In our assembly halls, totes travel between benches and short fixed conveyors on hand trolleys, and people lift them across at each end. That is slow and hard on backs. We need a tape-guided automatic cart with a powered roller deck. It follows the magnetic tape already on our floors, stops beside a fixed conveyor, and takes or hands over its load sideways, to the left or the right. The load must stay on the deck in bends and when the power fails.

People use the same aisles, so the cart has to stop for anyone standing or lying in its path. A dead cart must roll away by hand. Our own automation team builds and maintains the carts and often changes stations and sensors. A technician should be able to change a battery or a drive wheel in the hall with hand tools. The floors are dry indoor concrete.

| Need | Target or limit |
|---|---|
| Volume | 60 a year |
| Payload | 100 kg |
| Loads | totes 600 x 400 mm, either way round; trays up to 1,000 mm across the lane and 800 mm along it |
| Fixed conveyors | roller tops 790 ± 5 mm over the floor, running at 0.3 m/s |
| Travel speed, loaded | at least 0.7 m/s |
| Route | tape bends of 600 mm radius, slopes to 3%, dips and humps to 8 mm |
| Overall length, width, height | at most 1,850 x 1,200 x 950 mm |
| Mass, empty | at most 190 kg |
| Supply | 24 V; 10 h on a charge at a mean draw of 100 W |
| Standards | ISO 3691-4 for the cart, EN 619 for the deck |

**Design reasoning**

**What the route and the handover ask**

The pieces add up to about 183 kg, and I size for the 290 kg that the target allows with the load. Starting at 0.5 m/s² takes 145 N, a 3% slope 85 N and rolling at 2% another 57 N: 287 N in all.

At handover the load's centre crosses the deck's edge, 535 mm from the middle. The casters may then touch the floor only 332 mm out. The load tips with 981 N x 0.203 m = 199 N m, and the empty cart holds with 1,795 N x 0.332 m = 596 N m.

**Turning on 600 mm**

Two wheels, driven separately, stand at mid-length with a swivel caster near each corner. The cart then turns about a point level with its middle, and its outer corner sweeps a radius of about 1.30 m. One steered drive wheel at the front would need one traction motor less. But the cart would turn about its rear axle, and the corner would sweep about 1.66 m, too much beside benches.

**Grip without moving the deck**

Six rigid wheels would leave the driven ones hanging in a dip. Sprung casters would let the deck sink: to stay within 5 mm under 100 kg they need 196 N/mm between them, which hardly follows a floor. So the casters are rigid and carry the deck, and each drive wheel is pressed down on its own swinging fork.

The spring gives about 20 N/mm and is compressed 28 mm, so about 565 N. It acts 320 mm from the pivot and the wheel 350 mm. That puts 517 N on the tyre, and the drive's own weight brings it to about 640 N, whatever the deck carries. At handover the far wheel's push helps to tip the cart: 640 N x (0.762 - 0.098) m = 425 N m. With the load's 199 N m, that makes 624 N m, 28 more than the cart holds. The far wheel sheds the missing 28 / 0.762 = 37 N within 2.2 mm of lift, and the deck's near edge sinks by only 0.6 mm.

The pivot lies behind the wheel and only 54 mm over the floor. Pulling takes 54/350 = 0.155 of the pull off the tyre's load, and braking adds as much. A pivot ahead would do the reverse, and the stop matters more. In an 8 mm dip 506 N remains, which at a friction of 0.6 gives 278 N of pull. Each wheel needs 144 N.

The forks rise 10 mm and drop 17. With a drop of 10, an 8 mm dip under a drive wheel while the casters stand on 8 mm humps would leave that wheel hanging. At 16 mm the tyre still carries 640 - 2 x 134 = 372 N, good for 204 N of pull. The arms pass 15.65 mm over the front axle rail, where the drop takes 17 x 230/350 = 11.2 mm, and the motor stays 3 mm clear of the rear one.

**Gearmotor and overhung wheel**

144 N on a 100 mm radius is 14.4 N m. A 0.64 N m motor through a 40:1 worm gearbox at 70% gives 17.9 N m, with 45 N m at peak. At 3,000 rpm the 200 mm wheel runs at 0.79 m/s.

The wheel hangs 78.5 mm outboard of the gearbox's middle. An outer bearing would relieve the shaft, but would trap the wheel. Without it, the 18 mm seat sees 640 N x 39.5 mm = 25 N m. A sideways scrub at a friction of 0.6 adds 384 N x 100 mm = 38 N m. Together they make 111 MPa. When the buffer lifts the cart's side, the tyre carries about 1.4 kN, which makes about 240 MPa. C45 yields at 305, but the seat's shoulder has no fillet and the bending reverses at every turn: fillet and fatigue must be worked out before release. The outer gearbox bearing takes 640 x 101/45 = 1.4 kN, and 0.9 kN more in that scrub.

Two laser-cut steel arms, 9.53 mm thick, clasp the gearbox. They swing on bronze bushes and a 16 mm alloy steel pin.

**One motor for eleven rollers**

The frames stand 1,174 mm apart for the 1,000 mm tray. Rollers at 100 mm pitch keep at least three under a tote's 400 mm side. Unlinked motor rollers would have to stand at every third place: at least three motors, cards and brakes. One motor roller in the middle with ten ribbed belts does the same work.

It gives 3 N m / 0.03 m = 100 N. Starting the load at 0.5 m/s² takes 50 N, and the rest covers rolling and the rollers' own inertia. The belts pass about 170 N.

The roller's spring brake holds 133 N without power. A 600 mm bend at 0.4 m/s asks 27 N and a 3% side slope 29 N, so there is no moving load stop. Guards 60 mm above the rollers close both sides of the lane. A folded cover and a shelf shut in the belts.

The ten driven rollers have aluminium tubes with a 3 mm wall, and the conveyor frames are aluminium too. In steel the tubes would weigh 8 kg more, even with a 1.5 mm wall, and the frames 6 kg.

**A frame that can be changed**

A welded steel frame would be stiff, but it needs a fixture, and every new sensor means drilling. T-slot aluminium profile needs only saw, drill and tap at 60 a year, and takes a bracket anywhere.

The deck's height is a plain stack: caster 128, plate 6.35, end rail 40, post 536, then 50 to the roller's axis and 30 to its top, 790.35 mm in all. A hard stop at 2.8 m/s² with about 166 kg of deck and load puts 166 x 2.8 / 4 x 0.59 m = 69 N m on each post's foot, so each has a core screw and two gussets.

Plates and covers are laser-cut and, where needed, folded. The skirt is 5 mm ABS, cut flat, with its two end pieces bent hot, because moulds make no sense for this volume. Only the drive has turned and milled pieces.

**Ten hours between the wheels**

Two 12 V, 55 Ah lithium iron phosphate batteries hold 1,320 Wh, and the shift uses 1,000 Wh. They sit low between the drives. They weigh 14 kg together; sealed lead would weigh 33 kg and bring the cart to 202 kg. The charge meter and the charger, which isn't in the model, have to be set for lithium. The meter reads only the voltage, so it is coarse until the last fifth of the charge.

**Stopping for people**

A safety scanner at the leading end looks through a slot in the skirt, 121 mm over the floor, so it also meets someone lying down. The cart follows the tape in that direction only. It backs at 0.1 m/s, under a hand pendant with an enabling switch.

A safety relay picks the scanner's field from the measured wheel speed, up to 1 m. A 0.6 s ramp from full speed takes 0.24 m. Then the relay cuts the torque and the wheel brakes close. On the brakes alone, 2 x 400 N stop the loaded cart in 0.11 m on the level, or about 0.14 m if both wheels are in a dip, and 0.18 m if the casters stand on humps as well.

The deck gets power only while a coded sensor reads a station's tag and both wheels stand braked.

**Leads**

Motor leads are clipped to the inner drive legs. Encoder leads pass glands in the drive plates. Everything from the deck's front joins one 14 mm trunk down a post, except the stop button and the radio. All leads but the batteries' enter the control box through one split strip; the batteries have a plug of their own.

**Building and mending**

The base ladder comes first, then posts and uprights. Each drive is built aside and hooked on the pivot rail. Drive plates and springs, casters, floor sensors, battery, control box, scanner and deck follow. Side plates and skirts close the cart.

A battery with its terminals is 232 mm high and leaves sideways through the 253 mm between inner rail and deck tie. A drive wheel is held by one screw, but the side plate comes off first, with fourteen M8 and four M6 screws. To push a dead cart, a nut on each spring rod is screwed down until the wheel lifts.

**Against the brief**

The model that follows has neither watched sides nor braked casters yet, and both hold up its release.

- Payload: met by calculation for the casters. With the load at the deck's edge and against one guard, a caster carries about 120 kg of its 150. Missed for the outer rollers, rated 60 kg: over a conveyor 5 mm lower, one bears all 100 kg for a moment. They need a higher rating.
- Loads: met, with a 1,174 mm lane.
- Conveyor height and speed: met on a level floor, 790 mm and 0.30 m/s.
- Travel speed: met, 0.79 m/s.
- Bends, slopes and dips: met by calculation; the forks rise 10 mm and drop 17. On an 8 mm hump with the casters in 8 mm dips, a fork's buffer lifts its side of the cart by up to 6 mm, and the wheel keeps its grip; its shaft isn't proven for that load. Grip on dusty floors is to be tested.
- Size: met, 1,654 x 1,070 x 850 mm.
- Mass: met as drawn, about 183 kg. The rollers alone weigh 40 kg. That leaves 7 kg for the side scanners, caster brakes and stronger outer rollers, whose extra mass has yet to be added.
- Running time: met by calculation, with 24% of the rated capacity in reserve; to be tested at this rate of discharge and on aged batteries.
- Holding the load: met along the lane. In a hard stop a narrow load can slide along the rollers as far as a guard.
- Battery and wheel change: met, though the wheel change is slow. Pushing by hand: met only on a level floor. With both wheels lifted, a 3% slope pulls the loaded cart with 85 N and rolling holds only 57 N, so two casters need parking brakes that work from outside the skirt.
- Stopping for people ahead: not shown. The ramp takes 0.24 m of the 1 m field, but the response times of scanner, relay and brakes still have to be counted.
- ISO 3691-4 and EN 619: to be tested. The first is missed until the sides are watched and the casters braked.

Four more weak spots remain. Nothing watches the cart's sides, and there is no bumper. Each side needs a safety scanner that stops the cart before it swings into anyone; its field has to be worked out, and narrowed at stations. The posts have no diagonals, so the deck's sway is to be tested. On the brakes alone, 800 N about 0.4 m under its centre of mass tip the empty cart with 320 N m, and its casters hold only (1,795 - 1,404) N x 0.50 m = 196 N m: braking presses each tyre down with 62 N more, and the leading casters touch the floor 0.50 m ahead of the middle. So the trailing casters lift. The brakes must be cut to under 270 N a wheel, which stops the loaded cart in 0.17 m at best, and that is to be tested too. The same sum is still to be done with a tote against the leading guard.

design.py (build123d, millimetres) builds the pieces and their assembly, and ends with product, the parts list, where each made piece names the folder of its shop programs. Its other words: bodies: what moves as one, the first standing still; joins: how the copies of a body hold; joints: a tree, each at 0 in the pose drawn; stops: copies that meet at the end of a range; couples: gears, screws, belts and cables; rolls: how it runs on the floor; springs: their two ends; cables: drawn only; order: each copy with the way it comes from, and how far; show: about six seconds of the product at work; along: threaded on before the wire is fixed; carries: the load of its use; yearly: how many are made in a year; spec: the ratings, loads, sizes and flows of such a product; drives: what moves each axis; tools: tool points with their payload; unit: two parts of one bought reducer or screw; tolerances: datums, sizes and fits that matter, by piece. Part 1 of 5:

FILE: design.py
"""Tape-guided AGV cart with a powered roller deck. x across, y along the cart, z up.

The end with the control box, at -y, is called the front. The cart travels toward +y, where its scanner looks.
"""

import math
from collections import defaultdict, namedtuple
from contextlib import contextmanager

from build123d import *


# Sheet gauges
GAUGE_16, GAUGE_14, GAUGE_11 = 1.52, 1.9, 3.04
PLATE_5, PLATE_6, PLATE_10, PLATE_13 = 4.76, 6.35, 9.53, 12.7
RELIEF = 1.5  # corner reliefs reach this far past a bend; the inside radius is one thickness

# Metric threads: pitch and clearance hole
PITCH = {3: 0.5, 4: 0.7, 5: 0.8, 6: 1, 8: 1.25, 10: 1.5, 12: 1.5}
CLEAR = {3: 3.4, 4: 4.5, 5: 5.5, 6: 6.6, 8: 9, 10: 11}
CLINCH = {5: (6.4, 8.7, 2), 6: (8.75, 11, 4)}  # self-clinching nuts: hole, body, its height

# T-slot profile, series 40, slot 8: takes slot 8 drop-in nuts
CELL, HALF = 40, 20
SLOT, LIP, SLOT_DEEP, SLOT_WIDE, SLOT_FLOOR = 8.2, 4.5, 12.2, 20, 13.2
CORE_HOLE, CORNER_VOID, SKIN, EDGE_R = 6.8, 6, 1.8, 3
CORE_THREAD, HEAD_BORE = 22, 14  # M8 in the core; room for a cap screw's head between the lips
GUSSET, GUSSET_WIDE, GUSSET_T, GUSSET_RIB = 38, 36, 5.5, 3.5

# Casters
CASTER_X, CASTER_Y, CASTER_HIGH, CASTER_D, CASTER_TRAIL = 370, 540, 128, 100, 38
CASTER_TOP, CASTER_HOLES, CASTER_TOP_T = (100, 85), (80, 60), 3
CASTER_PLATE = (110, 140)

# Base ladder
FRAME_X, END_Y, LONG_X, AXLE_RAIL_Y, BOX_RAIL_Y = 500, 590, 275, 140, -440
PIVOT_RAIL_Y, PIVOT_RAIL_HALF = -400, 390
FRAME_LOW = CASTER_HIGH + PLATE_6
FRAME_MID, FRAME_TOP = FRAME_LOW + HALF, FRAME_LOW + CELL
AXLE_RAIL_TOP = FRAME_TOP - 2 * CELL
END_IN, END_OUT = END_Y - CELL, END_Y + CELL

# Posts and inner rails
POST_X, POST_Y, POST_LONG = 440, END_Y + HALF, 536
POST_TOP = FRAME_TOP + POST_LONG
DECK_RAIL_Z = POST_TOP - HALF
INNER_X, UPRIGHT_LONG = 270, 158
INNER_LOW = FRAME_TOP + UPRIGHT_LONG

# Skirt and side plates
SKIRT_T, SKIRT_LOW, SKIRT_TOP = 5, 32, 270
SKIRT_X = FRAME_X + PLATE_10 + SKIRT_T
SEAM, SKIRT_LAP, SKIRT_CORNER, SKIRT_TURN, SKIRT_FLAT = 0.5, 42, 125, 70, 6
SKIRT_BOW = (SKIRT_X - SKIRT_CORNER * (1 - math.cos(math.radians(SKIRT_TURN))) - SKIRT_FLAT * math.sin(math.radians(SKIRT_TURN))) / math.cos(math.radians(SKIRT_TURN))
ARCH_HIGH, ARCH_TOP, ARCH_FOOT, ARCH_R = 30, 316, 344, 12  # the relief under the front end; half widths along the skirt
SKIRT_ROWS, SKIRT_MID_Y, SKIRT_HOLE = [FRAME_MID + k * 97 for k in (-1, 0, 1)], 280, 15
SKIRT_SLEEVE = (12, 8.4, SKIRT_T)  # the screws clamp on these, and the plastic can grow 1.5 each way
NOTCH_Y, NOTCH_Z = (305, 540), 216
NOTCH_HOLES = [(y, z) for y in (373, 455) for z in (229, 261)]
SIDE_PLATE_LOW, SIDE_SCREW_Z = 40, (125, 230)
SIDE_WINDOW, SIDE_WINDOWS_Y, SIDE_WINDOW_Z, WHEEL_WINDOW = (370, 148), 355, 134, 216

# Conveyor
ROLLERS, ROLLER_PITCH, ROLLER_D, ROLLER_WALL, MOTOR_ROLLER_WALL = 11, 100, 60, 3, 1.5
ROLLER_X = [(k - ROLLERS // 2) * ROLLER_PITCH for k in range(ROLLERS)]
ROLLER_Z = POST_TOP + 50
DECK_HALF, DECK_IN = 535, END_Y - GAUGE_11
GUARD_Y = END_Y + GAUGE_11
FRAME_UP, FRAME_KNEE, FRAME_DOWN, FRAME_FOOT = 25, -60, -160, 480  # heights from the roller axes; the lower edge's half width
GUARD_UP, GUARD_DOWN = 90, -16
GUARD_SCREWS = [(s * x, 9) for s in (-1, 1) for x in (150, 350, 450)]
RAIL_SCREWS = [(s * 240, DECK_RAIL_Z - ROLLER_Z) for s in (-1, 1)]
POST_SCREWS = [(s * POST_X, -130) for s in (-1, 1)]
TIES = [(x, -115) for x in (-365, 0, 365)]
AXLE_D, MOTOR_AXLE_D, AXLE_THREAD, AXLE_COLLAR, HEAD_GAP, END_CAP = 15, 17, 22, 20, 4, 24
PULLEY_D, PULLEY_LONG, PULLEY_GROOVES = 43, 32, 9  # the rollers' poly-V heads
RIB_PITCH, RIB_ANGLE, RIB_LAND, GROOVE_DEEP = 2.34, 40, 0.3, 2.1  # ISO 9982, section PJ
BELT_RIBS, RIB_DEEP, BELT_BACK, BELT_LANES = 3, 1.7, (0.2, 1.8), (-2, 2)  # the back's faces over the pulley; lanes in grooves from its middle
MOTOR_HEX, CLAMP, CLAMP_UP, CLAMP_SCREWS = 14, (58, 36), 2, (46, 22)

# Cover and shelf that shut the belts in (EN 619)
COVER_HALF, COVER_WIDE, COVER_LEG, COVER_SLOT = 528, HEAD_GAP + PULLEY_LONG - 3, 28, PULLEY_D + 5
COVER_UP, COVER_DOWN, SHELF_UP, SHELF_FLANGE = ROLLER_D / 2 - 3, -25, -26, 54  # heights from the roller axes; the flange's depth
SHELF_SCREWS = [(x, DECK_RAIL_Z - ROLLER_Z) for x in (-390, 0, 390)]

# Traction
WHEEL_D, WHEEL_WIDE, HUB_D, HUB_DISH, HUB_WEB, HUB_HOLES = 200, 50, 140, 118, 34, (6, 22, 38)
WHEEL_X, WHEEL_Z = 430, WHEEL_D / 2
TYRE_GRIP, HUB_SHOULDER_D, HUB_SHOULDER_T = 0.2, 146, 3  # an h7 seat in the band's H8 bore: 0.1 to 0.2 tight
GEAR_FACE, GEAR_HOLLOW, GEAR_BORE, GEAR_PILOT, GEAR_CIRCLE = 36.5, 39, 18, 60, 75  # worm gearbox size 040
GEAR_X, WORM_UP, GEAR_INPUT, RATIO = 351.5, 40, 70, 40
GEAR_TILT = 5  # the motor points up by this, to stay clear of the axle rail in a hollow
FORK_GAP = 2 * GEAR_FACE
# The pivot lies low and far behind the wheel: only 0.15 of the tyre's pull goes into its load, and braking adds to the grip.
PIVOT_Y, PIVOT_Z, PIVOT_D, SWING, SWING_DOWN = -350, AXLE_RAIL_TOP - CELL, 16, 1.7, 2.8  # degrees: the wheel rises 10 and drops 17
BUSH_D, BUSH_LONG, BUSH_FLANGE, BUSH_FLANGE_T, BUSH_GRIP, FORK_FLOAT = 22, 12, 28, 3, 0.04, 0.8
BLOCK_WIDE, BLOCK_WALL, BLOCK_LIP, BLOCK_SCREWS = FORK_GAP - 2 * BUSH_FLANGE_T - FORK_FLOAT, 20, 10, 44
ARM_TOP, ARM_LOW, ARM_NECK = 106, -48, (-96, 10)  # from the wheel's axis; the neck passes over the front axle rail
ARM_WINDOW, ARM_WINDOWS = 46, [(-100, 50), (-30, 68)]
ARM_EAR, ARM_SLOPE, FORK_TIE_AT = 20, 25, 80  # the arm's half depth, its rise from the pivot, and the tie's place along it
BRIDGE_OVER, BRIDGE_DEEP, BRIDGE_SCREWS = 3, 84, 66
BRIDGE_TOP = WHEEL_Z + ARM_TOP + PLATE_10
MOTOR_SIDE, MOTOR_LONG, MOTOR_FLANGE, MOTOR_PILOT, MOTOR_CIRCLE, MOTOR_SHAFT, MOTOR_TAIL = 60, 80, 8, 50, 70, 11, 8
BRAKE_D, BRAKE_LONG, BRAKE_CIRCLE, ENCODER_D, ENCODER_LONG, ENCODER_FLANGE = 56, 29, 48, 38, 18, 3
SHAFT_D, COLLAR_D, SHAFT_FIT, SHAFT_THREAD, SHAFT_SHORT, SHAFT_WASHER_D = 22, 28, 0.02, 20, 1.5, 36
KEY, KEY_LONG, KEY_IN_SHAFT, KEY_IN_HUB = 6, 25, 3.5, 2.8  # DIN 6885
SHAFT_CLIP, PIN_CLIP = (17, 1.3, 1.2), (15.2, 1.3, 1)  # DIN 471: groove, its width, ring
CLIP_EDGE, LEAD_IN = 2, 0.5
SHAFT_FROM, COLLAR_FROM = GEAR_X - GEAR_HOLLOW - SHAFT_CLIP[1] - CLIP_EDGE, GEAR_X + GEAR_HOLLOW
COLLAR_TO, HUB_FACE = WHEEL_X - HUB_WEB / 2, WHEEL_X + HUB_WEB / 2
PIN_GRIP = FORK_GAP + 2 * PLATE_10 + 1.6  # between the circlips; the bushes' flanges locate the fork

# Drive plates and suspension
LEG_X, INNER_LEG_Y, LEG_LONG = FRAME_X - HALF, 30, 189
PLATE_LOW = AXLE_RAIL_TOP + LEG_LONG
PLATE_TOP = PLATE_LOW + PLATE_13
PLATE_OUTLINE = [(FRAME_X, -165), (FRAME_X, 165), (395, 165), (LONG_X - HALF, 58), (LONG_X - HALF, 4), (385, -165)]
LEG_SCREWS = [(LEG_X, -AXLE_RAIL_Y), (LEG_X - CELL, -AXLE_RAIL_Y), (LEG_X, AXLE_RAIL_Y), (LONG_X, INNER_LEG_Y)]
SPARE_SCREWS = [(420, -82), (420, 82), (306, 33)]
STIFFENER, STIFFENER_X, STIFFENER_SCREWS = (20, 25, 260), FRAME_X - 10, 160
GLAND_AT, GLAND_THREAD, ROD_X, ROD_Y, KNOB_Z = (396, 60), 12, 366, -30, 340
ROD_SLOT = (38, 10)
SPRING_D, SPRING_WIRE, SPRING_COILS, SPRING_FREE, SPRING_POCKET = 54, 5.5, 4, 96, 3
SEAT_D, SEAT_FLANGE, SEAT_SPIGOT, SEAT_SPIGOT_HIGH, SEAT_BORE, SEAT_THREAD = 56, 3, 42, 9, 8.5, 16
BUFFER_D, BUFFER_LONG = 20, 20
FLANGE_NUTS = {4: (7, 4.6, 10), 6: (10, 6, 14.2), 8: (13, 8, 17.9)}  # DIN 6923; thread: across flats, height, flange
SPRING_FITTED = PLATE_LOW + SPRING_POCKET - BRIDGE_TOP - SEAT_FLANGE


def meets_at(level, rim, angle):
    """Height, at rest, of a rim on the spring rod that touches this level when the fork has swung up by angle."""
    a = math.radians(angle)
    return PIVOT_Z + (level - PIVOT_Z - (ROD_Y - PIVOT_Y + rim) * math.sin(a)) / math.cos(a)


SEAT_HIGH = round(meets_at(PLATE_LOW + SPRING_POCKET, BUFFER_D / 2 - 1, SWING) - BUFFER_LONG - BRIDGE_TOP, 1)
STOP_NUT_Z = meets_at(PLATE_TOP, FLANGE_NUTS[8][2] / 2, -SWING_DOWN)
ROD_LONG, ROD_TOP = 140, KNOB_Z + 3

# Battery case and tray
TRAY_HALF, TRAY_DEEP, TRAY_HIGH, TRAY_NOTCH, TRAY_LUGS, TRAY_LUG_WIDE, TRAY_SCREW_Y = LONG_X + HALF, 302, 26, 95, 256, 150, 120
CASE_FOOT, CASE_RIM, CASE_HIGH, CASE_WALL = (244, 292), (280, 304), 220, 3
CASE_Z = FRAME_TOP + GAUGE_14
CASE_LID, CASE_LID_HIGH, CASE_LID_LAP, CASE_TAB = (316, 324), 50, 7, (110, 24)
BATTERY, BATTERY_Y, TERMINAL_X, TERMINAL_HIGH = (229, 138, 210), 70, 90, 22
HANDLE, HANDLE_BAR, HANDLE_X = (52, 116), 9, 44
TERMINAL_Z, LUG_T, LUG_LONG, FUSE_LONG, BATTERY_LEAD_D = CASE_Z + CASE_WALL + BATTERY[2] + TERMINAL_HIGH, 1.5, 22, 36, 7
LEAD_Z = TERMINAL_Z + BATTERY_LEAD_D / 2
TRIM, TRIM_X = (100, 6, 10), 220  # edge trim where cables cross the tray's walls
STRAP_WIDE, STRAP_T = 30, 1.5

# Control box; places on its front are (x, height over its floor)
BOX, BOX_FRONT, LID_HIGH, LID_GAP = (400, 210, 183), -626, 20, 0.8
BOX_Y, BOX_REAR = BOX_FRONT + BOX[1] / 2, BOX_FRONT + BOX[1]
BOX_TAB, LID_SCREW_Y, LID_LAMP_AT = (40, 26), BOX[1] / 2 - 16, (-70, 42)
ROCKER_AT, ROCKER_CUT = (-152, 110), (13, 30)
LAMPS_AT, RESET_AT, BUTTON_AT = [(-126, 108), (-107, 108)], (-88, 108), (163, 107)
SOCKET_AT, SOCKET, SOCKET_CUT, SOCKET_SCREWS, SOCKET_DEEP = (-40, 70), (64, 48), (40, 30), (52, 36), 28
DISPLAY_AT, DISPLAY, DISPLAY_CUT, DISPLAY_SCREWS, DISPLAY_POINT = (88, 108), (108, 60), (88, 44), (100, 52), 5.5
BOX_SCREWS = [(x, y - BOX_Y) for x in (-182, 182) for y in (HALF - END_Y, BOX_RAIL_Y)]
ENTRY_Z, ENTRY_SLOT, ENTRY, ENTRY_SCREWS = 42, (340, 18), (376, 28, 12), 360
ENTRY_HOLES = {"left motor": (-104, 10), "stop": (-26, 6), "dock": (-16, 5), "pendant": (-7, 5), "scanner": (2, 5), "far stop": (11, 5), "left encoder": (22, 5), "right encoder": (32, 5),
               "horn": (43, 5), "reader": (53, 5), "radio": (63, 4), "front guide": (74, 6), "rear guide": (86, 6), "right motor": (104, 10), "trunk": (122, 14)}
INLET_AT, INLET, INLET_CUT, INLET_SCREWS, INLET_POLES = (-172, 110), (26, 60), (18, 37), 49, 16  # the batteries' connector in the back
INLET_DEEP, INLET_SHROUD, INLET_PLUG = 22, 14, 50  # behind the back's outer face, and before it
P_CLIPS, P_CLIP_BAND, P_CLIP_WALL, P_CLIP_LEGS = {5: 11.5, 10: 13}, 12, 2.3, 1.6  # cable: from its axis to the screw
DRIVER, DRIVER_X, DRIVER_Z, DRIVER_SCREWS = (118, 70, 38), 85, 124, 100
BACKPLATE, BACKPLATE_SPACER = (388, 192), 4
BACKPLATE_Z = FRAME_TOP + GAUGE_16 + BACKPLATE_SPACER
GEAR_FLOOR = BACKPLATE_Z + PLATE_5
DIN_RAIL, DIN_AT, DIN_SCREWS = (298, 35, 7.5), (-38.5, 1), 200  # EN 60715 top-hat rail
DIN_GEAR = {  # x, width, length, height, terminals at each end; the two short fuse blocks stand behind the charging socket
    "Fuse holder": (-173.5, 27, 78, 62, 2), "Terminal group": (-146, 27, 56, 46, 3), "Contactor": (-109.5, 45, 68, 78, 3), "DC converter": (-75, 22.5, 90, 88, 4),
    "Drive fuses": (-54, 19, 62, 70, 3), "Logic fuses": (-37, 13, 62, 70, 2), "Safety relay": (-7.5, 45, 96, 105, 8), "Speed monitor": (26.5, 22.5, 96, 105, 3),
    "Navigation PLC": (65.5, 54, 90, 60, 12), "Deck relay": (101.5, 17.5, 96, 90, 3),
}
BOARD, BOARD_AT, BOARD_SCREWS, BOARD_POST = (100, 80, 1.6), (152, 12), (92, 72), 10  # its length lies along y

# Bulkhead and hidden sensors
BULKHEAD_HALF, BULKHEAD_LOW, BULKHEAD_TOP, BULKHEAD_SCREW_Z, GROMMET_HOLE = INNER_X + HALF, 182, 370, (215, 300), 14
HORN_TAB, HORN_TOP, HORN_OUT, HORN, HORN_SCREWS, HORN_LEAD_Z = (100, 78), 398, 44, (62, 62, 28), 44, 373
SCANNER, SCANNER_WINDOW, SCANNER_Y, SCANNER_SCREWS, SCANNER_PLATE_SCREWS = (100, 100, 35), (86, 74, 36), 750, 70, 60
SCAN_Z = FRAME_TOP - SCANNER[2] - SCANNER_WINDOW[2] / 2  # 121: it meets a person who lies on the floor, and a pallet
SCAN_SLOT, SCAN_SLOT_TURN = 36, 19  # the slot's height, and degrees of the bow to each side: a fan of 180
GUIDE, GUIDE_Z, GUIDE_SCREWS, GUIDE_BRACKET, GUIDE_BRACKET_SCREWS = (165, 34, 28), 36, 120, (150, 66), 80
READER, READER_TOP, READER_SCREWS, READER_BRACKET = (80, 80, 40), 80, 56, (80, 90, 92)
DOCK, DOCK_X, DOCK_SCREWS = (66, 40, 40), -170, 46

# Pendant, parked on the bulkhead's far face
PENDANT, PENDANT_X, PENDANT_Z, PENDANT_BOOT = (46, 40, 140), -200, 228, (12, 20)
HOLSTER_WALL, HOLSTER_PLAY, HOLSTER_HIGH, HOLSTER_SCREWS, HOLSTER_SCREW_UP = 3, 0.5, 70, 68, 50
PENDANT_SOCKET_AT, PENDANT_SOCKET, PENDANT_COIL = (-80, 218), (16, 20, 4, 15), (715, 18, 22)  # M12 A socket: thread, flange, its height, tail; coil: y, radius, turns

# Fittings on the front of the deck
EYES_X, REFLECTORS_X, EYE_Z, EYE_SCREW_Z = (-510, -130, 510), (-510, 145, 510), 76, 50  # heights from the roller axes
EYE, EYE_OUT, EYE_HOLE, EYE_TAB, EYE_SHELF, REFLECTOR = (18, 26, 12), 18, 14, (21, 33), (30, 36), (26, 26, 0.3)
BEAM_SHARE = (EYE_OUT + GAUGE_11 / 2) / (EYE_OUT + GUARD_Y + END_Y)  # of a beam's way, from its eye's screw to the middle of the front guard
BEAMS_X = [round(x + (far_x - x) * BEAM_SHARE, 1) for x, far_x in zip(EYES_X, REFLECTORS_X)]  # the guard's holes lie on the beams, behind the eyes
CARD, CARD_AT, CARD_SCREWS = (140, 50, 22), (115, -125), 130
STATION, STATION_Z, STATION_BASE, STATION_SCREWS, STOP_UP, START_UP = (40, 110, 35), 663, 10, (-38, 10), 18, -19
START_D, START_BEZEL = 17, (25, 6)
TOWER_X, TOWER_Y, TOWER_D, TOWER_BASE, TOWER_LENS, TOWER_RING, TOWER_STEM = 380, -650, 30, 45, 22, 4, 16
TOWER_FOOT = (36, 72)
TRANSCEIVER, TRANSCEIVER_AT, TRANSCEIVER_SCREWS, TRANSCEIVER_PLATE = (62, 62, 30), (255, 51), 36, (56, 84)  # heights from the deck rail's slot
RADIO, RADIO_AT, RADIO_NECK, RADIO_SCREWS, RADIO_PLATE = (65, 35, 28), (-371, 38), (44, 21), 66, (80, 92)
MOTOR_PLUG_SIZE, POWER_PLUG_SIZE, RADIO_PLUG_SIZE, PLUG_LONG = (19, 52, 16), (24, 16, 14), (36, 24, 22), 48
SPLITTER, SPLITTER_Z, TRUNK_D, TRUNK_Y = (26, 32, 16), 620, 14, -618
RIGHT_STRAPS_Z, LEFT_STRAP_Z, POST_STRAP_WIDE, STOP_LEAD_D, RADIO_LEAD_D = (306, 589), 445, 22, 6, 4
SLOT_COVER_LONG, POST_COVER_Z, RAIL_COVER_X = 160, 360, 260  # over the far stop's lead

X, Y, Z = Vector(1, 0, 0), Vector(0, 1, 0), Vector(0, 0, 1)
UP, DOWN = (Align.CENTER, Align.CENTER, Align.MIN), (Align.CENTER, Align.CENTER, Align.MAX)
SIDES = {"left": -1, "right": 1}


# ---- Features that many pieces share

# A drilled hole. kind: "plain", "tap" (through), "core tap" (in a profile's core), "blind tap" or "sink" (for an ISO 10642 head).
Bore = namedtuple("Bore", "at along d depth kind", defaults=["plain"])


def drill(bores):
    """Cuts these holes in the piece being built."""
    for b in bores:
        with Locations(Plane(origin=b.at, z_dir=b.along)):
            Cylinder(b.d / 2, b.depth, align=UP, mode=Mode.SUBTRACT)
            if b.kind == "sink":
                head = 2.24 * math.floor(b.d) / 2
                Cone(head, 0, head, align=UP, mode=Mode.SUBTRACT)
            if b.kind == "blind tap":
                core, deep = (b.d - PITCH[b.d]) / 2, b.depth + 3 * PITCH[b.d]
                Cylinder(core, deep, align=UP, mode=Mode.SUBTRACT)
                with Locations((0, 0, deep)):
                    Cone(core, 0, 0.6 * core, align=UP, mode=Mode.SUBTRACT)


def through(points, d, thickness, kind="tap"):
    """Holes drilled through a plate that lies on z = 0."""
    return [Bore((x, y, thickness), -Z, d, thickness, kind) for x, y in points]


def grid(wide, deep=0, centre=(0, 0)):
    """The corners of a rectangle, or the ends of a line."""
    return sorted({(centre[0] + i * wide / 2, centre[1] + j * deep / 2) for i in (-1, 1) for j in (-1, 1)})


def circle_of(d, count, start=45):
    return [(d / 2 * math.cos(a), d / 2 * math.sin(a)) for a in (math.radians(start + 360 * k / count) for k in range(count))]


def holes(points, d):
    """Round holes in the sketch being drawn."""
    with Locations(*points):
        Circle(d / 2, mode=Mode.SUBTRACT)


def half_section(*points):
    """A turned outline, from (diameter, z) corners."""
    with BuildSketch(Plane.XZ) as section:
        Polygon(*[(d / 2, z) for d, z in points], align=None)
    return section.sketch


def angle_section(plane, u, v, t):
    """Bent sheet: two legs from the plane's origin."""
    with BuildSketch(plane) as section:
        Polygon((0, 0), (u, 0), (u, t), (t, t), (t, v), (0, v), align=None)
        fillet(section.vertices().sort_by_distance((t, t, 0))[0], t)
        fillet(section.vertices().sort_by_distance((0, 0, 0))[0], 2 * t)
    return section.sketch


def channel_section(plane, wide, high, t):
    """Bent sheet: a floor with two walls."""
    with BuildSketch(plane) as section:
        with Locations((0, 2 * high)):
            RectangleRounded(wide, 4 * high, 2 * t)
            RectangleRounded(wide - 2 * t, 4 * high - 2 * t, t, mode=Mode.SUBTRACT)
        Rectangle(2 * wide, 2 * high, mode=Mode.INTERSECT)
    return section.sketch


def shelf_plane(y):
    """For a flange that is bent up from a flat at this y."""
    return Plane(origin=(0, y, 0), x_dir=-Y, z_dir=-X)


def pan(wide, deep, high, t):
    """A floor with four bent walls and relieved corners."""
    corner = 2 * t + RELIEF
    with BuildPart() as ends:
        extrude(channel_section(Plane.XZ, wide, high, t), deep / 2 - t - 0.5, both=True)
        with Locations((0, deep / 2, 0), (0, -deep / 2, 0)):
            Box(2 * wide, 2 * corner, 2 * corner, mode=Mode.SUBTRACT)
    with BuildPart() as whole:
        extrude(channel_section(Plane.YZ, deep, high, t), wide / 2, both=True)
        with Locations((wide / 2, 0, 0), (-wide / 2, 0, 0)):
            Box(2 * corner, 2 * deep, 2 * corner, mode=Mode.SUBTRACT)
        add(ends.part)
    return whole.part


# ---- T-slot profiles: the length runs along z, the 80 mm side along x

def cores(cells):
    return [(k - (cells - 1) / 2) * CELL for k in range(cells)]


def profile_section(cells):
    floor, flank = HALF - SLOT_DEEP, (SLOT_WIDE - SLOT_FLOOR) / 2
    slot = [(SLOT / 2, HALF + 1), (SLOT / 2, HALF - LIP), (SLOT_WIDE / 2, HALF - LIP), (SLOT_WIDE / 2, floor + flank), (SLOT_FLOOR / 2, floor)]
    faces = [Location((x, 0), turn) for x in cores(cells) for turn in (0, 180)] + [Location((cores(cells)[0], 0), 90), Location((cores(cells)[-1], 0), -90)]
    with BuildSketch() as section:
        RectangleRounded(cells * CELL, CELL, EDGE_R)
        with Locations(*faces):
            Polygon(*[(-x, y) for x, y in slot], *slot[::-1], align=None, mode=Mode.SUBTRACT)
        holes([(x, 0) for x in cores(cells)], CORE_HOLE)
        with GridLocations(cells * CELL - 2 * SKIN - CORNER_VOID, CELL - 2 * SKIN - CORNER_VOID, 2, 2):
            RectangleRounded(CORNER_VOID, CORNER_VOID, 2, mode=Mode.SUBTRACT)
        if cells == 2:  # the void between the two cores
            quarter = [(SLOT_DEEP, SLOT_FLOOR / 2), (floor, SLOT_FLOOR / 2 + SLOT_DEEP - floor), (floor, HALF - SKIN)]
            half = quarter + [(-x, y) for x, y in quarter[::-1]]
            Polygon(*half, *[(-x, -y) for x, y in half], align=None, mode=Mode.SUBTRACT)
    return section.sketch


def tapped_ends(cells, long, ends=(0, 1)):
    return [Bore((x, 0, end * long), Z * (1 - 2 * end), 8, CORE_THREAD, "core tap") for end in ends for x in cores(cells)]


def bolt_holes(stations, cells=1):
    """For M8 cap screws that pass across a profile toward +y, their heads on the slot's floor."""
    return [Bore((x, -HALF, z), Y, d, deep) for z in stations for x in cores(cells) for d, deep in ((CLEAR[8], CELL), (HEAD_BORE, 7))]


Cut = namedtuple("Cut", "cells long bores")
CUTS = {
    "End rail": Cut(2, 2 * FRAME_X, tapped_ends(2, 2 * FRAME_X) + bolt_holes((FRAME_X - INNER_X, FRAME_X + INNER_X), 2)
                    + [b for b in bolt_holes((FRAME_X - POST_X, FRAME_X + POST_X), 2) if b.at[0] < 0]),
    "Long rail": Cut(2, 2 * END_IN, []),
    "Front axle rail": Cut(1, 2 * FRAME_X, bolt_holes([FRAME_X + s * x for s in (-1, 1) for x in (LEG_X, LEG_X - CELL)])),
    "Rear axle rail": Cut(1, 2 * FRAME_X, bolt_holes([FRAME_X + s * LEG_X for s in (-1, 1)])),
    "Pivot rail": Cut(1, 2 * PIVOT_RAIL_HALF, bolt_holes([PIVOT_RAIL_HALF + s * GEAR_X + x for s in (-1, 1) for x, _ in grid(BLOCK_SCREWS)])),
    "Fork tie": Cut(2, FORK_GAP, tapped_ends(2, FORK_GAP)),
    "Box rail": Cut(1, 2 * (LONG_X - HALF), []),
    "Post": Cut(1, POST_LONG, tapped_ends(1, POST_LONG, ends=[0]) + bolt_holes([POST_LONG - HALF])),
    "Deck rail": Cut(1, 2 * (POST_X - HALF), tapped_ends(1, 2 * (POST_X - HALF))),
    "Deck tie": Cut(1, 2 * DECK_IN, tapped_ends(1, 2 * DECK_IN)),
    "Upright": Cut(2, UPRIGHT_LONG, tapped_ends(2, UPRIGHT_LONG)),
    "Inner rail": Cut(1, 2 * END_OUT, bolt_holes([END_OUT + s * END_Y + y for s in (-1, 1) for y in cores(2)])),
    "Front drive leg": Cut(2, LEG_LONG, tapped_ends(2, LEG_LONG)),
    "Rear drive leg": Cut(1, LEG_LONG, tapped_ends(1, LEG_LONG)),
    "Inner drive leg": Cut(1, PLATE_LOW - FRAME_TOP, tapped_ends(1, PLATE_LOW - FRAME_TOP)),
}


def profile(name):
    with BuildPart() as bar:
        extrude(profile_section(CUTS[name].cells), CUTS[name].long, dir=Z)
        drill(CUTS[name].bores)
    return bar.part


def make_end_rail():
    return profile("End rail")


def make_long_rail():
    return profile("Long rail")


def make_front_axle_rail():
    return profile("Front axle rail")


def make_rear_axle_rail():
    return profile("Rear axle rail")


def make_pivot_rail():
    return profile("Pivot rail")


def make_fork_tie():
    return profile("Fork tie")


def make_box_rail():
    return profile("Box rail")


def make_post():
    return profile("Post")


def make_deck_rail():
    return profile("Deck rail")


def make_deck_tie():
    return profile("Deck tie")


def make_upright():
    return profile("Upright")


def make_inner_rail():
    return profile("Inner rail")


def make_front_drive_leg():
    return profile("Front drive leg")


def make_rear_drive_leg():
    return profile("Rear drive leg")


def make_inner_drive_leg():
    return profile("Inner drive leg")


# ---- Skirt, side plates and caster plates

SKIRT_SCREWS = [(s * END_Y + y, z) for s in (-1, 1) for y in cores(2) for z in SKIRT_ROWS] + [(s * SKIRT_MID_Y, SKIRT_ROWS[2]) for s in (-1, 1)]
SIDE_SCREWS = [(s * AXLE_RAIL_Y, z) for s in (-1, 1) for z in SIDE_SCREW_Z]


def side_plate_bores(hand):
    """hand: 1 for the right plate, -1 for the left. The four M6 behind the skirt's notch are spare fixings."""
    return (through([p for p in SKIRT_SCREWS if p[1] != FRAME_MID], 8, PLATE_10) + through([(hand * y, z) for y, z in NOTCH_HOLES], 6, PLATE_10)
            + through(SIDE_SCREWS, CLEAR[6], PLATE_10, "sink"))


def make_right_side_plate():
    with BuildPart() as plate:
        with BuildSketch():
            with Locations((0, (SIDE_PLATE_LOW + SKIRT_TOP) / 2)):
                RectangleRounded(2 * END_OUT, SKIRT_TOP - SIDE_PLATE_LOW, 3)
            with Locations(*grid(2 * SIDE_WINDOWS_Y, centre=(0, SIDE_WINDOW_Z))):
                RectangleRounded(*SIDE_WINDOW, 20, mode=Mode.SUBTRACT)
            with Locations((0, SIDE_WINDOW_Z)):
                RectangleRounded(WHEEL_WINDOW, SIDE_WINDOW[1], 20, mode=Mode.SUBTRACT)
            holes([p for p in SKIRT_SCREWS if p[1] == FRAME_MID], CLEAR[8])
        extrude(amount=PLATE_10)
        drill(side_plate_bores(1))
    return plate.part


def make_left_side_plate():
    with BuildPart() as plate:
        add(make_right_side_plate())
        mirror(about=Plane.YZ, mode=Mode.REPLACE)
    return plate.part


def make_side_skirt():
    with BuildPart() as skirt:
        with BuildSketch() as flat:
            with Locations((0, (SKIRT_LOW + SKIRT_TOP) / 2)):
                Rectangle(2 * (END_Y - SEAM), SKIRT_TOP - SKIRT_LOW)
            with Locations((sum(NOTCH_Y) / 2, SKIRT_TOP)):
                RectangleRounded(NOTCH_Y[1] - NOTCH_Y[0], 2 * (SKIRT_TOP - NOTCH_Z), 4, mode=Mode.SUBTRACT)
            holes([p for p in SKIRT_SCREWS if abs(p[0]) < END_Y], SKIRT_HOLE)
        extrude(amount=SKIRT_T)
    return skirt.part


def arch_section():
    """The relief in an end skirt's lower edge, laid flat about its middle."""
    side = [(ARCH_FOOT + 30, SKIRT_LOW - 10), (ARCH_FOOT + 30, SKIRT_LOW), (ARCH_FOOT, SKIRT_LOW), (ARCH_TOP, SKIRT_LOW + ARCH_HIGH)]
    with BuildSketch() as arch:
        Polygon(*side, *[(-x, z) for x, z in side[::-1]], align=None)
        fillet(arch.vertices().filter_by_position(Axis.X, -ARCH_FOOT, ARCH_FOOT), ARCH_R)
    return arch.sketch


BOW_Y = END_Y + SKIRT_LAP + (SKIRT_CORNER - SKIRT_BOW) * math.sin(math.radians(SKIRT_TURN)) + SKIRT_FLAT * math.cos(math.radians(SKIRT_TURN))  # the bow's centre


def bowed_skirt():
    """What both ends share, drawn at +y."""
    with BuildPart() as skirt:
        with BuildSketch(Plane.XY.offset(SKIRT_LOW)):
            with BuildLine():
                for inset in (0, SKIRT_T):
                    lap = Line((SKIRT_X - inset, END_Y + SEAM), (SKIRT_X - inset, END_Y + SKIRT_LAP))
                    corner = JernArc(lap @ 1, lap % 1, SKIRT_CORNER - inset, SKIRT_TURN)
                    flat = Line(corner @ 1, corner @ 1 + (corner % 1) * SKIRT_FLAT)
                    JernArc(flat @ 1, flat % 1, SKIRT_BOW - inset, 180 - 2 * SKIRT_TURN)
                    mirror([lap, corner, flat], about=Plane.YZ)
                for s in (-1, 1):
                    Line((s * SKIRT_X, END_Y + SEAM), (s * (SKIRT_X - SKIRT_T), END_Y + SEAM))
            make_face()
        extrude(amount=SKIRT_TOP - SKIRT_LOW, dir=Z)
        with Locations(*[Location((0, END_Y + HALF, z), (0, 90, 0)) for z in SKIRT_ROWS]):
            Cylinder(SKIRT_HOLE / 2, 3 * SKIRT_X, mode=Mode.SUBTRACT)
    return skirt.part


BOW_MIDDLE = SKIRT_BOW - SKIRT_T / 2


def on_bow(turn):
    """The plane that touches the middle of the sheet, so many degrees round the bow toward +x."""
    outward = Y.rotate(Axis.Z, -turn)
    return Plane(origin=Y * BOW_Y + outward * BOW_MIDDLE, x_dir=outward.cross(Z), z_dir=-outward)


def make_end_skirt():
    half_way = (ARCH_TOP + ARCH_FOOT) / 2
    with BuildPart() as skirt:
        add(bowed_skirt())
        for s in (-1, 1):  # each half of the relief is cut square to the sheet
            with BuildSketch(on_bow(s * math.degrees(half_way / BOW_MIDDLE))):
                with Locations((-s * half_way, 0)):
                    add(arch_section())
                with Locations((-s * half_way / 2, SKIRT_LOW)):
                    Rectangle(half_way + 2 * ARCH_HIGH + 20, 4 * ARCH_HIGH, mode=Mode.INTERSECT)
            extrude(amount=80, both=True, mode=Mode.SUBTRACT)
    return skirt.part


def make_scanner_skirt():
    """The leading end. The scanner looks through a slot across the whole bow, and the strip under it has no relief."""
    reach = BOW_MIDDLE * math.tan(math.radians(SCAN_SLOT_TURN))
    with BuildPart() as skirt:
        add(bowed_skirt())
        for s in (-1, 1):  # each end of the slot is cut square to the sheet
            with BuildSketch(on_bow(s * SCAN_SLOT_TURN)):
                with Locations((-s * reach / 2, SCAN_Z)):
                    SlotCenterToCenter(reach, SCAN_SLOT)
            extrude(amount=120, both=True, mode=Mode.SUBTRACT)
    return skirt.part


# About the swivel axis, +y toward the cart's end: two caster bolts go on into the rail's slot, two take nuts on the plate.
CASTER_NUT_BOLTS = grid(CASTER_HOLES[0], centre=(0, -CASTER_HOLES[1] / 2))
CASTER_SLOT_BOLTS, CASTER_PLATE_SCREWS = (grid(CASTER_HOLES[0], centre=(0, END_Y + y - CASTER_Y)) for y in cores(2))


def make_caster_plate():
    with BuildPart() as plate:
        with BuildSketch():
            with Locations((0, END_OUT - CASTER_Y - CASTER_PLATE[1] / 2)):
                RectangleRounded(*CASTER_PLATE, 8)
            holes(CASTER_NUT_BOLTS + CASTER_SLOT_BOLTS + CASTER_PLATE_SCREWS, CLEAR[8])
        extrude(amount=PLATE_6)
    return plate.part


# ---- Conveyor: frames and guards are drawn about the middle roller's axis

CARRYING_X = [x for x in ROLLER_X if x]
CLAMP_HOLES = grid(*CLAMP_SCREWS, centre=(0, CLAMP_UP))
FRONT_GUARD_BORES = through(CLAMP_HOLES + [(x, EYE_SCREW_Z) for x in EYES_X], 4, GAUGE_11)  # as deep as a standard nut, for which roller and load leave no room
MOTOR_AXLE_HOLE = MOTOR_HEX + 3


def frame_outline():
    side = [(FRAME_FOOT, FRAME_DOWN), (DECK_HALF, FRAME_KNEE), (DECK_HALF, FRAME_UP)]
    with BuildSketch() as outline:
        Polygon(*side, *[(-x, z) for x, z in side[::-1]], align=None)
        fillet(outline.vertices(), 3)
        holes([(x, 0) for x in CARRYING_X], CLEAR[10])
        holes(RAIL_SCREWS + POST_SCREWS + TIES, CLEAR[8])
        holes(GUARD_SCREWS, CLEAR[6])
    return outline.sketch


def make_front_conveyor_frame():
    with BuildPart() as frame:
        with BuildSketch():
            add(frame_outline())
            with Locations((0, FRAME_UP)):  # the motor roller's axle drops in from above
                SlotCenterToCenter(2 * FRAME_UP, MOTOR_AXLE_HOLE, rotation=90, mode=Mode.SUBTRACT)
            holes(CLAMP_HOLES, CLEAR[5])
            holes(grid(CARD_SCREWS, centre=CARD_AT), CLEAR[4])
            holes(SHELF_SCREWS, CLEAR[6])
        extrude(amount=GAUGE_11)
    return frame.part


def make_rear_conveyor_frame():
    with BuildPart() as frame:
        with BuildSketch():
            add(frame_outline())
            holes([(0, 0)], CLEAR[10])
        extrude(amount=GAUGE_11)
    return frame.part


def guard_outline():
    with BuildSketch() as outline:
        with Locations((0, (GUARD_UP + GUARD_DOWN) / 2)):
            RectangleRounded(2 * DECK_HALF, GUARD_UP - GUARD_DOWN, 3)
        holes([(x, 0) for x in ROLLER_X], CLEAR[10])
        holes(GUARD_SCREWS, CLEAR[6])
    return outline.sketch


def make_front_guard():
    with BuildPart() as guard:
        with BuildSketch():
            add(guard_outline())
            holes([(0, 0)], MOTOR_AXLE_HOLE)
            holes([(x, EYE_Z) for x in BEAMS_X], EYE_HOLE)
        extrude(amount=GAUGE_11)
        drill(FRONT_GUARD_BORES)
    return guard.part


def make_rear_guard():
    with BuildPart() as guard:
        extrude(guard_outline(), GAUGE_11)
    return guard.part


def make_clamp_plate():
    with BuildPart() as plate:
        with BuildSketch():
            with Locations((0, CLAMP_UP)):
                RectangleRounded(*CLAMP, 2)
            RegularPolygon(MOTOR_HEX / 2 + 0.15, 6, major_radius=False, mode=Mode.SUBTRACT)
            holes(CLAMP_HOLES, CLEAR[4])
        extrude(amount=GAUGE_11)
    return plate.part


def make_belt_cover():
    """Drawn lying on its top, which stays 3 under the load. The leg at +y is screwed to the frame; the teeth at -y close the gaps between the rollers' heads."""
    t, high, corner, edge = GAUGE_16, COVER_UP - COVER_DOWN, 2 * GAUGE_16 + RELIEF, COVER_WIDE / 2
    with BuildPart() as cover:
        add(pan(2 * COVER_HALF, COVER_WIDE, high, t))
        with BuildSketch(Plane.XZ.offset(-edge)):
            with Locations((0, COVER_LEG + high / 2)):
                Rectangle(2 * COVER_HALF, high)
            with Locations(*[(x, COVER_UP + high / 2) for x in ROLLER_X]):  # to pass the axles' collars
                SlotCenterToCenter(high, AXLE_COLLAR + 4, rotation=90)
            with Locations(*[(x, COVER_UP - z) for x, z in GUARD_SCREWS]):
                Circle(CLINCH[6][0] / 2)
        extrude(amount=t, mode=Mode.SUBTRACT)
        with BuildSketch(Plane.XZ.offset(edge)):
            with Locations(*[(x, high / 2) for x in (*ROLLER_X, -COVER_HALF, COVER_HALF)]):
                Rectangle(COVER_SLOT, high)
        extrude(amount=-t, mode=Mode.SUBTRACT)
        with Locations(*[(x, corner / 2 - edge, 0) for x in ROLLER_X]):  # over each head the top runs on flat, between two reliefs
            Box(COVER_SLOT, corner, corner, align=UP, mode=Mode.SUBTRACT)
            Box(COVER_SLOT - 2 * t, corner, t, align=UP)
    return cover.part


def make_belt_shelf():
    """It closes the belt cover from below, and backs its teeth."""
    with BuildPart() as shelf:
        extrude(angle_section(shelf_plane(SHELF_UP), SHELF_FLANGE, COVER_WIDE, GAUGE_16), COVER_HALF, both=True)
        fillet(shelf.edges().filter_by(Axis.Z).group_by(Axis.Y)[0], 20)
        with BuildSketch():
            with Locations(*[(x, z - HALF / 2) for x, z in RAIL_SCREWS]):  # to pass the heads of the frame's own screws
                SlotCenterToCenter(HALF, 18, rotation=90)
            with Locations(*SHELF_SCREWS):
                Circle(CLEAR[6] / 2)
        extrude(amount=GAUGE_16, mode=Mode.SUBTRACT)
    return shelf.part


def sleeve(outer, bore, long, edge=0.3):
    with BuildPart() as ring:
        Cylinder(outer / 2, long, align=UP)
        Cylinder(bore / 2, long, align=UP, mode=Mode.SUBTRACT)
        if edge:
            chamfer(ring.edges().filter_by(GeomType.CIRCLE), edge)
    return ring.part


# ---- Drive fork, wheel and suspension

PIVOT_AT = (PIVOT_Y, PIVOT_Z - WHEEL_Z)


def along_arm(out, up=0):
    """A point of an arm, measured from the pivot along its slope and square to it."""
    point = Vector(*PIVOT_AT) + Vector(out, up).rotate(Axis.Z, ARM_SLOPE)
    return point.X, point.Y


GEAR_HOLES, FORK_TIE_HOLES = circle_of(GEAR_CIRCLE, 4, 45 + GEAR_TILT), [along_arm(FORK_TIE_AT + x) for x in cores(2)]
ARM_BORES = ([Bore((y, ARM_TOP, PLATE_10 / 2), -Y, 5, 12, "blind tap") for y, _ in grid(BRIDGE_SCREWS, centre=(ROD_Y, 0))]
             + through(GEAR_HOLES, CLEAR[6], PLATE_10, "plain") + through(FORK_TIE_HOLES, CLEAR[8], PLATE_10, "plain"))


def make_swing_arm():
    """About the wheel's axis. One lies on each face of the gearbox, centred by its pilot."""
    front, back = ROD_Y - BRIDGE_DEEP / 2, ROD_Y + BRIDGE_DEEP / 2
    knee = along_arm((ARM_NECK[1] - along_arm(0, -ARM_EAR)[1]) / math.sin(math.radians(ARM_SLOPE)), -ARM_EAR)
    with BuildPart() as arm:
        with BuildSketch() as flat:
            Polygon((ARM_LOW, ARM_LOW), (-ARM_LOW, ARM_LOW), (-ARM_LOW, -ARM_LOW), (back, ARM_TOP), (front, ARM_TOP),
                    along_arm(-ARM_EAR, ARM_EAR), along_arm(-ARM_EAR, -ARM_EAR), knee, ARM_NECK, align=None)
            fillet(flat.vertices().filter_by_position(Axis.Y, -ARM_TOP, ARM_TOP - 1), ARM_EAR - 2)
            holes([(0, 0)], GEAR_PILOT)
            holes([PIVOT_AT], BUSH_D)
            holes(ARM_WINDOWS, ARM_WINDOW)
        extrude(amount=PLATE_10)
        chamfer([e for e in arm.edges().filter_by(GeomType.CIRCLE) if round(2 * e.radius, 2) in (GEAR_PILOT, BUSH_D)], LEAD_IN)
        drill(ARM_BORES)
    return arm.part


BRIDGE_HOLES = grid(FORK_GAP + PLATE_10, BRIDGE_SCREWS, (GEAR_X - ROD_X, 0))
BRIDGE_BORES = through([(0, 0)], 8, PLATE_10) + through(BRIDGE_HOLES, CLEAR[5], PLATE_10, "plain")


def make_fork_bridge():
    """About the spring rod."""
    with BuildPart() as bridge:
        with BuildSketch():
            with Locations((GEAR_X - ROD_X, 0)):
                RectangleRounded(FORK_GAP + 2 * (PLATE_10 + BRIDGE_OVER), BRIDGE_DEEP, 6)
        extrude(amount=PLATE_10)
        drill(BRIDGE_BORES)
    return bridge.part


BLOCK_SEAT = PIVOT_RAIL_Y + HALF - PIVOT_Y
BLOCK_SEAT_BORES = [Bore((x, BLOCK_SEAT, HALF), Y, 8, 20, "blind tap") for x, _ in grid(BLOCK_SCREWS)]
BLOCK_SET_BORES = [Bore((0, 0, -BLOCK_WALL), Z, 6, BLOCK_WALL - 4, "tap")]


def make_pivot_block():
    """About the pin. Both blocks seat on one face of the pivot rail, with their lips under it: that sets the wheels' axes in line, whatever the screws' play."""
    heel = BLOCK_SEAT - BLOCK_LIP
    with BuildPart() as block:
        with BuildSketch(Plane.YZ):
            Polygon((heel, -BLOCK_WALL), (BLOCK_WALL, -BLOCK_WALL), (BLOCK_WALL, CELL), (BLOCK_SEAT, CELL), (BLOCK_SEAT, 0), (heel, 0), align=None)
            Circle(PIVOT_D / 2, mode=Mode.SUBTRACT)
        extrude(amount=BLOCK_WIDE / 2, both=True)
        chamfer(block.edges().filter_by(GeomType.CIRCLE), LEAD_IN)
        drill(BLOCK_SEAT_BORES + BLOCK_SET_BORES)
    return block.part


PIN_D, PIN_HALF = PIVOT_D - 0.03, PIN_GRIP / 2 + PIN_CLIP[1] + CLIP_EDGE


def make_pivot_pin():
    end = [(PIN_D, PIN_GRIP / 2), (PIN_CLIP[0], PIN_GRIP / 2), (PIN_CLIP[0], PIN_HALF - CLIP_EDGE), (PIN_D, PIN_HALF - CLIP_EDGE), (PIN_D, PIN_HALF - 0.5), (PIN_D - 1, PIN_HALF), (0, PIN_HALF)]
    with BuildPart() as pin:
        revolve(half_section(*end, *[(d, -z) for d, z in end[::-1]]), Axis.Z)
    return pin.part


# Along the shaft from its inner end
SHAFT_LONG, COLLAR = HUB_FACE - SHAFT_SHORT - SHAFT_FROM, (COLLAR_FROM - SHAFT_FROM, COLLAR_TO - SHAFT_FROM)
KEYWAYS = [(GEAR_X - SHAFT_FROM, GEAR_BORE), (WHEEL_X - SHAFT_SHORT / 2 - SHAFT_FROM, SHAFT_D)]
SHAFT_BORES = [Bore((0, 0, SHAFT_LONG), -Z, 8, SHAFT_THREAD, "blind tap")]


def make_wheel_shaft():
    """It runs in the gearbox's two bearings alone; the wheel is overhung, and comes off by one screw."""
    inner, outer, groove = GEAR_BORE - SHAFT_FIT, SHAFT_D - SHAFT_FIT, CLIP_EDGE + SHAFT_CLIP[1]
    with BuildPart() as shaft:
        revolve(half_section((0, 0), (inner - 1, 0), (inner, 0.5), (inner, CLIP_EDGE), (SHAFT_CLIP[0], CLIP_EDGE), (SHAFT_CLIP[0], groove), (inner, groove), (inner, COLLAR[0]),
                             (COLLAR_D, COLLAR[0]), (COLLAR_D, COLLAR[1]), (outer, COLLAR[1]), (outer, SHAFT_LONG - 0.5), (outer - 1, SHAFT_LONG), (0, SHAFT_LONG)), Axis.Z)
        for z, d in KEYWAYS:
            with BuildSketch(Plane(origin=(d / 2 - KEY_IN_SHAFT, 0, z), x_dir=Z, z_dir=X)):
                SlotOverall(KEY_LONG, KEY)
            extrude(amount=KEY, mode=Mode.SUBTRACT)
        drill(SHAFT_BORES)
    return shaft.part


HUB_BORES = [Bore((x, y, HUB_WEB / 2), -Z, HUB_HOLES[1], HUB_WEB) for x, y in circle_of(2 * HUB_HOLES[2], HUB_HOLES[0], 30)]


def make_wheel_hub():
    """The tyre is pressed on from outside, with up to 5 t, to the shoulder. At its least grip the seat holds 16 kN along the axis, or 1,100 N m."""
    seat, half, back = HUB_D + TYRE_GRIP, WHEEL_WIDE / 2, -WHEEL_WIDE / 2 - HUB_SHOULDER_T
    rim = [(HUB_DISH + 8, back), (HUB_SHOULDER_D - 1, back), (HUB_SHOULDER_D, back + 0.5), (HUB_SHOULDER_D, -half), (seat, -half), (seat, half - 2), (HUB_D - 1, half), (HUB_DISH + 8, half)]
    web = [(HUB_DISH, HUB_WEB / 2), (SHAFT_D + 1.6, HUB_WEB / 2), (SHAFT_D, HUB_WEB / 2 - 0.8)]
    with BuildPart() as hub:
        revolve(half_section(*rim, *web, *[(d, -z) for d, z in web[::-1]]), Axis.Z)
        Box(SHAFT_D / 2 + KEY_IN_HUB, KEY, WHEEL_WIDE, align=(Align.MIN, Align.CENTER, Align.CENTER), mode=Mode.SUBTRACT)
        drill(HUB_BORES)
    return hub.part


def make_shaft_washer():
    return sleeve(SHAFT_WASHER_D, CLEAR[8], PLATE_5, 0)


SEAT_STEP = SEAT_FLANGE + SEAT_SPIGOT_HIGH

def make_spring_seat():
    """Tapped M8 at the top: it steadies the rod, and locks it in the bridge."""
    plain = SEAT_HIGH - SEAT_THREAD
    with BuildPart() as seat:
        revolve(half_section((SEAT_BORE, 0), (SEAT_D, 0), (SEAT_D, SEAT_FLANGE), (SEAT_SPIGOT, SEAT_FLANGE), (SEAT_SPIGOT, SEAT_STEP - 2), (SEAT_SPIGOT - 4, SEAT_STEP),
                             (BUFFER_D + 2, SEAT_STEP), (BUFFER_D + 2, SEAT_HIGH), (8, SEAT_HIGH), (8, plain + 0.15), (SEAT_BORE, plain)), Axis.Z)
    return seat.part


def make_suspension_spring():
    return sleeve(SPRING_D, SPRING_D - 2 * SPRING_WIRE, SPRING_FITTED, 0)


STIFFENER_HOLES = grid(0, STIFFENER_SCREWS, (STIFFENER_X, 0))
POCKET_D = SPRING_D + 1.5


def drive_plate_bores(hand):
    """hand: 1 for the right plate, -1 for the left. The three tapped M8 are spare fixings, closed by screws."""
    return (through([(hand * GLAND_AT[0], GLAND_AT[1])], GLAND_THREAD, PLATE_13) + through([(hand * x, y) for x, y in LEG_SCREWS], CLEAR[8], PLATE_13, "plain")
            + through([(hand * x, y) for x, y in STIFFENER_HOLES], CLEAR[6], PLATE_13, "plain") + through([(hand * x, y) for x, y in SPARE_SCREWS], 8, PLATE_13))


def make_right_drive_plate():
    with BuildPart() as plate:
        with BuildSketch() as flat:
            Polygon(*PLATE_OUTLINE, align=None)
            fillet(flat.vertices(), 10)
            with Locations((ROD_X, ROD_Y)):
                SlotOverall(*ROD_SLOT, rotation=90, mode=Mode.SUBTRACT)
        extrude(amount=PLATE_13)
        with Locations((ROD_X, ROD_Y, 0)):  # seats the spring's upper end
            Cylinder(POCKET_D / 2, SPRING_POCKET, align=UP, mode=Mode.SUBTRACT)
        drill(drive_plate_bores(1))
    return plate.part


def make_left_drive_plate():
    with BuildPart() as plate:
        add(make_right_drive_plate())
        mirror(about=Plane.YZ, mode=Mode.REPLACE)
    return plate.part


STIFFENER_BORES = [Bore((0, y, 0), Z, 6, 15, "blind tap") for _, y in STIFFENER_HOLES]


def make_plate_stiffener():
    with BuildPart() as bar:
        Box(STIFFENER[0], STIFFENER[2], STIFFENER[1], align=UP)
        drill(STIFFENER_BORES)
    return bar.part


# ---- Battery tray, control box, bulkhead and brackets

TRAY_SCREWS = grid(2 * LONG_X, 2 * TRAY_SCREW_Y)


def make_battery_tray():
    """Notched at both ends to pass the inner drive legs."""
    notch = TRAY_LUGS / 2 - 2 * GAUGE_14 - 3 * RELIEF
    with BuildPart() as tray:
        extrude(channel_section(Plane.YZ, TRAY_DEEP, TRAY_HIGH, GAUGE_14), TRAY_HALF, both=True)
        with BuildSketch():
            with Locations(*grid(2 * TRAY_HALF)):
                RectangleRounded(2 * (TRAY_HALF - notch), 2 * TRAY_NOTCH, 10)
            with Locations(*TRAY_SCREWS):
                Circle(CLEAR[8] / 2)
        extrude(amount=GAUGE_14, mode=Mode.SUBTRACT)
        extrude(channel_section(Plane.XZ, TRAY_LUGS, TRAY_HIGH, GAUGE_14), TRAY_LUG_WIDE / 2, both=True)
    return tray.part


PANEL_SCREWS = grid(*SOCKET_SCREWS, SOCKET_AT) + grid(*DISPLAY_SCREWS, DISPLAY_AT)
DRIVER_HOLES = [p for s in (-1, 1) for p in grid(DRIVER_SCREWS, centre=(s * DRIVER_X, DRIVER_Z))]
ENTRY_FIXINGS = grid(ENTRY_SCREWS, centre=(0, ENTRY_Z))
INLET_FIXINGS = grid(0, INLET_SCREWS, INLET_AT)


def lid_tab(corner):
    """A tab for a lid screw, bent in from the top of a wall of the piece being built; corner: x inward, y down the wall."""
    with Locations(corner):
        Box(3 * GAUGE_16, 2 * (2 * GAUGE_16 + RELIEF), BOX_TAB[0] + 4, mode=Mode.SUBTRACT)
    extrude(angle_section(corner, BOX_TAB[1], 10, GAUGE_16), BOX_TAB[0] / 2, both=True)
    drill([Bore(corner.origin + corner.x_dir * (BOX[1] / 2 - LID_SCREW_Y), corner.y_dir, CLINCH[5][0], GAUGE_16)])


def make_control_box():
    """Floor, front and both ends; the back is welded in."""
    wide, deep, high = BOX
    with BuildPart() as box:
        with Locations((0, deep / 2)):
            add(pan(wide, 2 * deep, high, GAUGE_16))
        split(bisect_by=Plane.XZ.offset(-deep / 2))
        lid_tab(Plane(origin=(0, -deep / 2, high), x_dir=Y, z_dir=-X))
        with BuildSketch(Plane.XZ.offset(deep / 2)):
            for place, size in ((ROCKER_AT, ROCKER_CUT), (SOCKET_AT, SOCKET_CUT), (DISPLAY_AT, DISPLAY_CUT)):
                with Locations(place):
                    Rectangle(*size)
            for places, d in ((LAMPS_AT, 8.2), ([RESET_AT], 12.2), ([BUTTON_AT], 22.3), (PANEL_SCREWS, CLEAR[3])):
                with Locations(*places):
                    Circle(d / 2)
        extrude(amount=-GAUGE_16, mode=Mode.SUBTRACT)
        drill(through(BOX_SCREWS, CLEAR[6], GAUGE_16, "plain"))
    return box.part


def make_box_back():
    """Drawn lying on its outer face."""
    with BuildPart() as back:
        with BuildSketch() as flat:
            with Locations((0, (BOX[2] + GAUGE_16) / 2)):
                Rectangle(BOX[0] - 2 * GAUGE_16, BOX[2] - GAUGE_16)
            fillet(flat.vertices().group_by(Axis.Y)[0], 2)
            with Locations((0, ENTRY_Z)):
                RectangleRounded(*ENTRY_SLOT, 4, mode=Mode.SUBTRACT)
            holes(DRIVER_HOLES, CLEAR[4])
            with Locations(INLET_AT):
                Rectangle(*INLET_CUT, mode=Mode.SUBTRACT)
            holes(ENTRY_FIXINGS + INLET_FIXINGS, CLEAR[3])
        extrude(amount=GAUGE_16)
        lid_tab(Plane(origin=(0, BOX[2], 0), x_dir=Z, z_dir=X))
    return back.part


def make_box_lid():
    """Drawn lying on its top."""
    over = 2 * (GAUGE_16 + LID_GAP + 0.7)
    with BuildPart() as lid:
        add(pan(BOX[0] + over, BOX[1] + over, LID_HIGH, GAUGE_16))
        drill(through(grid(0, 2 * LID_SCREW_Y), CLEAR[5], GAUGE_16, "plain") + through([(-LID_LAMP_AT[0], LID_LAMP_AT[1])], 19.2, GAUGE_16, "plain"))
    return lid.part


DIN_HOLES, BOARD_HOLES = grid(DIN_SCREWS, centre=DIN_AT), grid(*BOARD_SCREWS[::-1], BOARD_AT)
BACKPLATE_BORES = through(DIN_HOLES, 4, PLATE_5) + through(BOARD_HOLES, 3, PLATE_5)


def make_backplate():
    with BuildPart() as plate:
        with BuildSketch():
            RectangleRounded(*BACKPLATE, 5)
            with Locations(*grid(0, BOX[1])):  # to pass the lid's tabs
                RectangleRounded(BOX_TAB[0] + 6, 2 * BOX_TAB[1] + 6, 3, mode=Mode.SUBTRACT)
            holes(BOX_SCREWS, CLEAR[6])
        extrude(amount=PLATE_5)
        drill(BACKPLATE_BORES)
    return plate.part


def make_deck_io_board():
    with BuildPart() as board:
        with BuildSketch():
            Rectangle(*BOARD[:2])
            holes(grid(*BOARD_SCREWS), 3.2)
        extrude(amount=BOARD[2])
    return board.part


BULKHEAD_SCREWS = [(s * INNER_X, z) for s in (-1, 1) for z in BULKHEAD_SCREW_Z]
HOLSTER_HOLES = grid(HOLSTER_SCREWS, centre=(PENDANT_X, PENDANT_Z + HOLSTER_SCREW_UP))


def make_bulkhead():
    """Drawn as seen from the leading end, so its x runs against the cart's."""
    with BuildPart() as bulkhead:
        with BuildSketch():
            with Locations((0, (BULKHEAD_LOW + BULKHEAD_TOP) / 2)):
                RectangleRounded(2 * BULKHEAD_HALF, BULKHEAD_TOP - BULKHEAD_LOW, 3)
            holes(BULKHEAD_SCREWS, CLEAR[8])
            holes([(-x, z) for x, z in HOLSTER_HOLES], CLEAR[4])
            holes([(-PENDANT_SOCKET_AT[0], PENDANT_SOCKET_AT[1])], PENDANT_SOCKET[0] + 0.2)
        extrude(amount=GAUGE_11)
        extrude(angle_section(shelf_plane(HORN_TOP), 50, HORN_TAB[1], GAUGE_11), HORN_TAB[0] / 2, both=True)
        drill(through([(0, HORN_LEAD_Z)], GROMMET_HOLE, GAUGE_11, "plain"))
        drill([Bore((x, HORN_TOP, HORN_OUT), -Y, CLEAR[4], GAUGE_11) for x, _ in grid(HORN_SCREWS)])
    return bulkhead.part


SCANNER_HOLES, SCANNER_PLATE_HOLES = grid(SCANNER_SCREWS, SCANNER_SCREWS), grid(SCANNER_PLATE_SCREWS, CELL, (0, END_Y - SCANNER_Y))
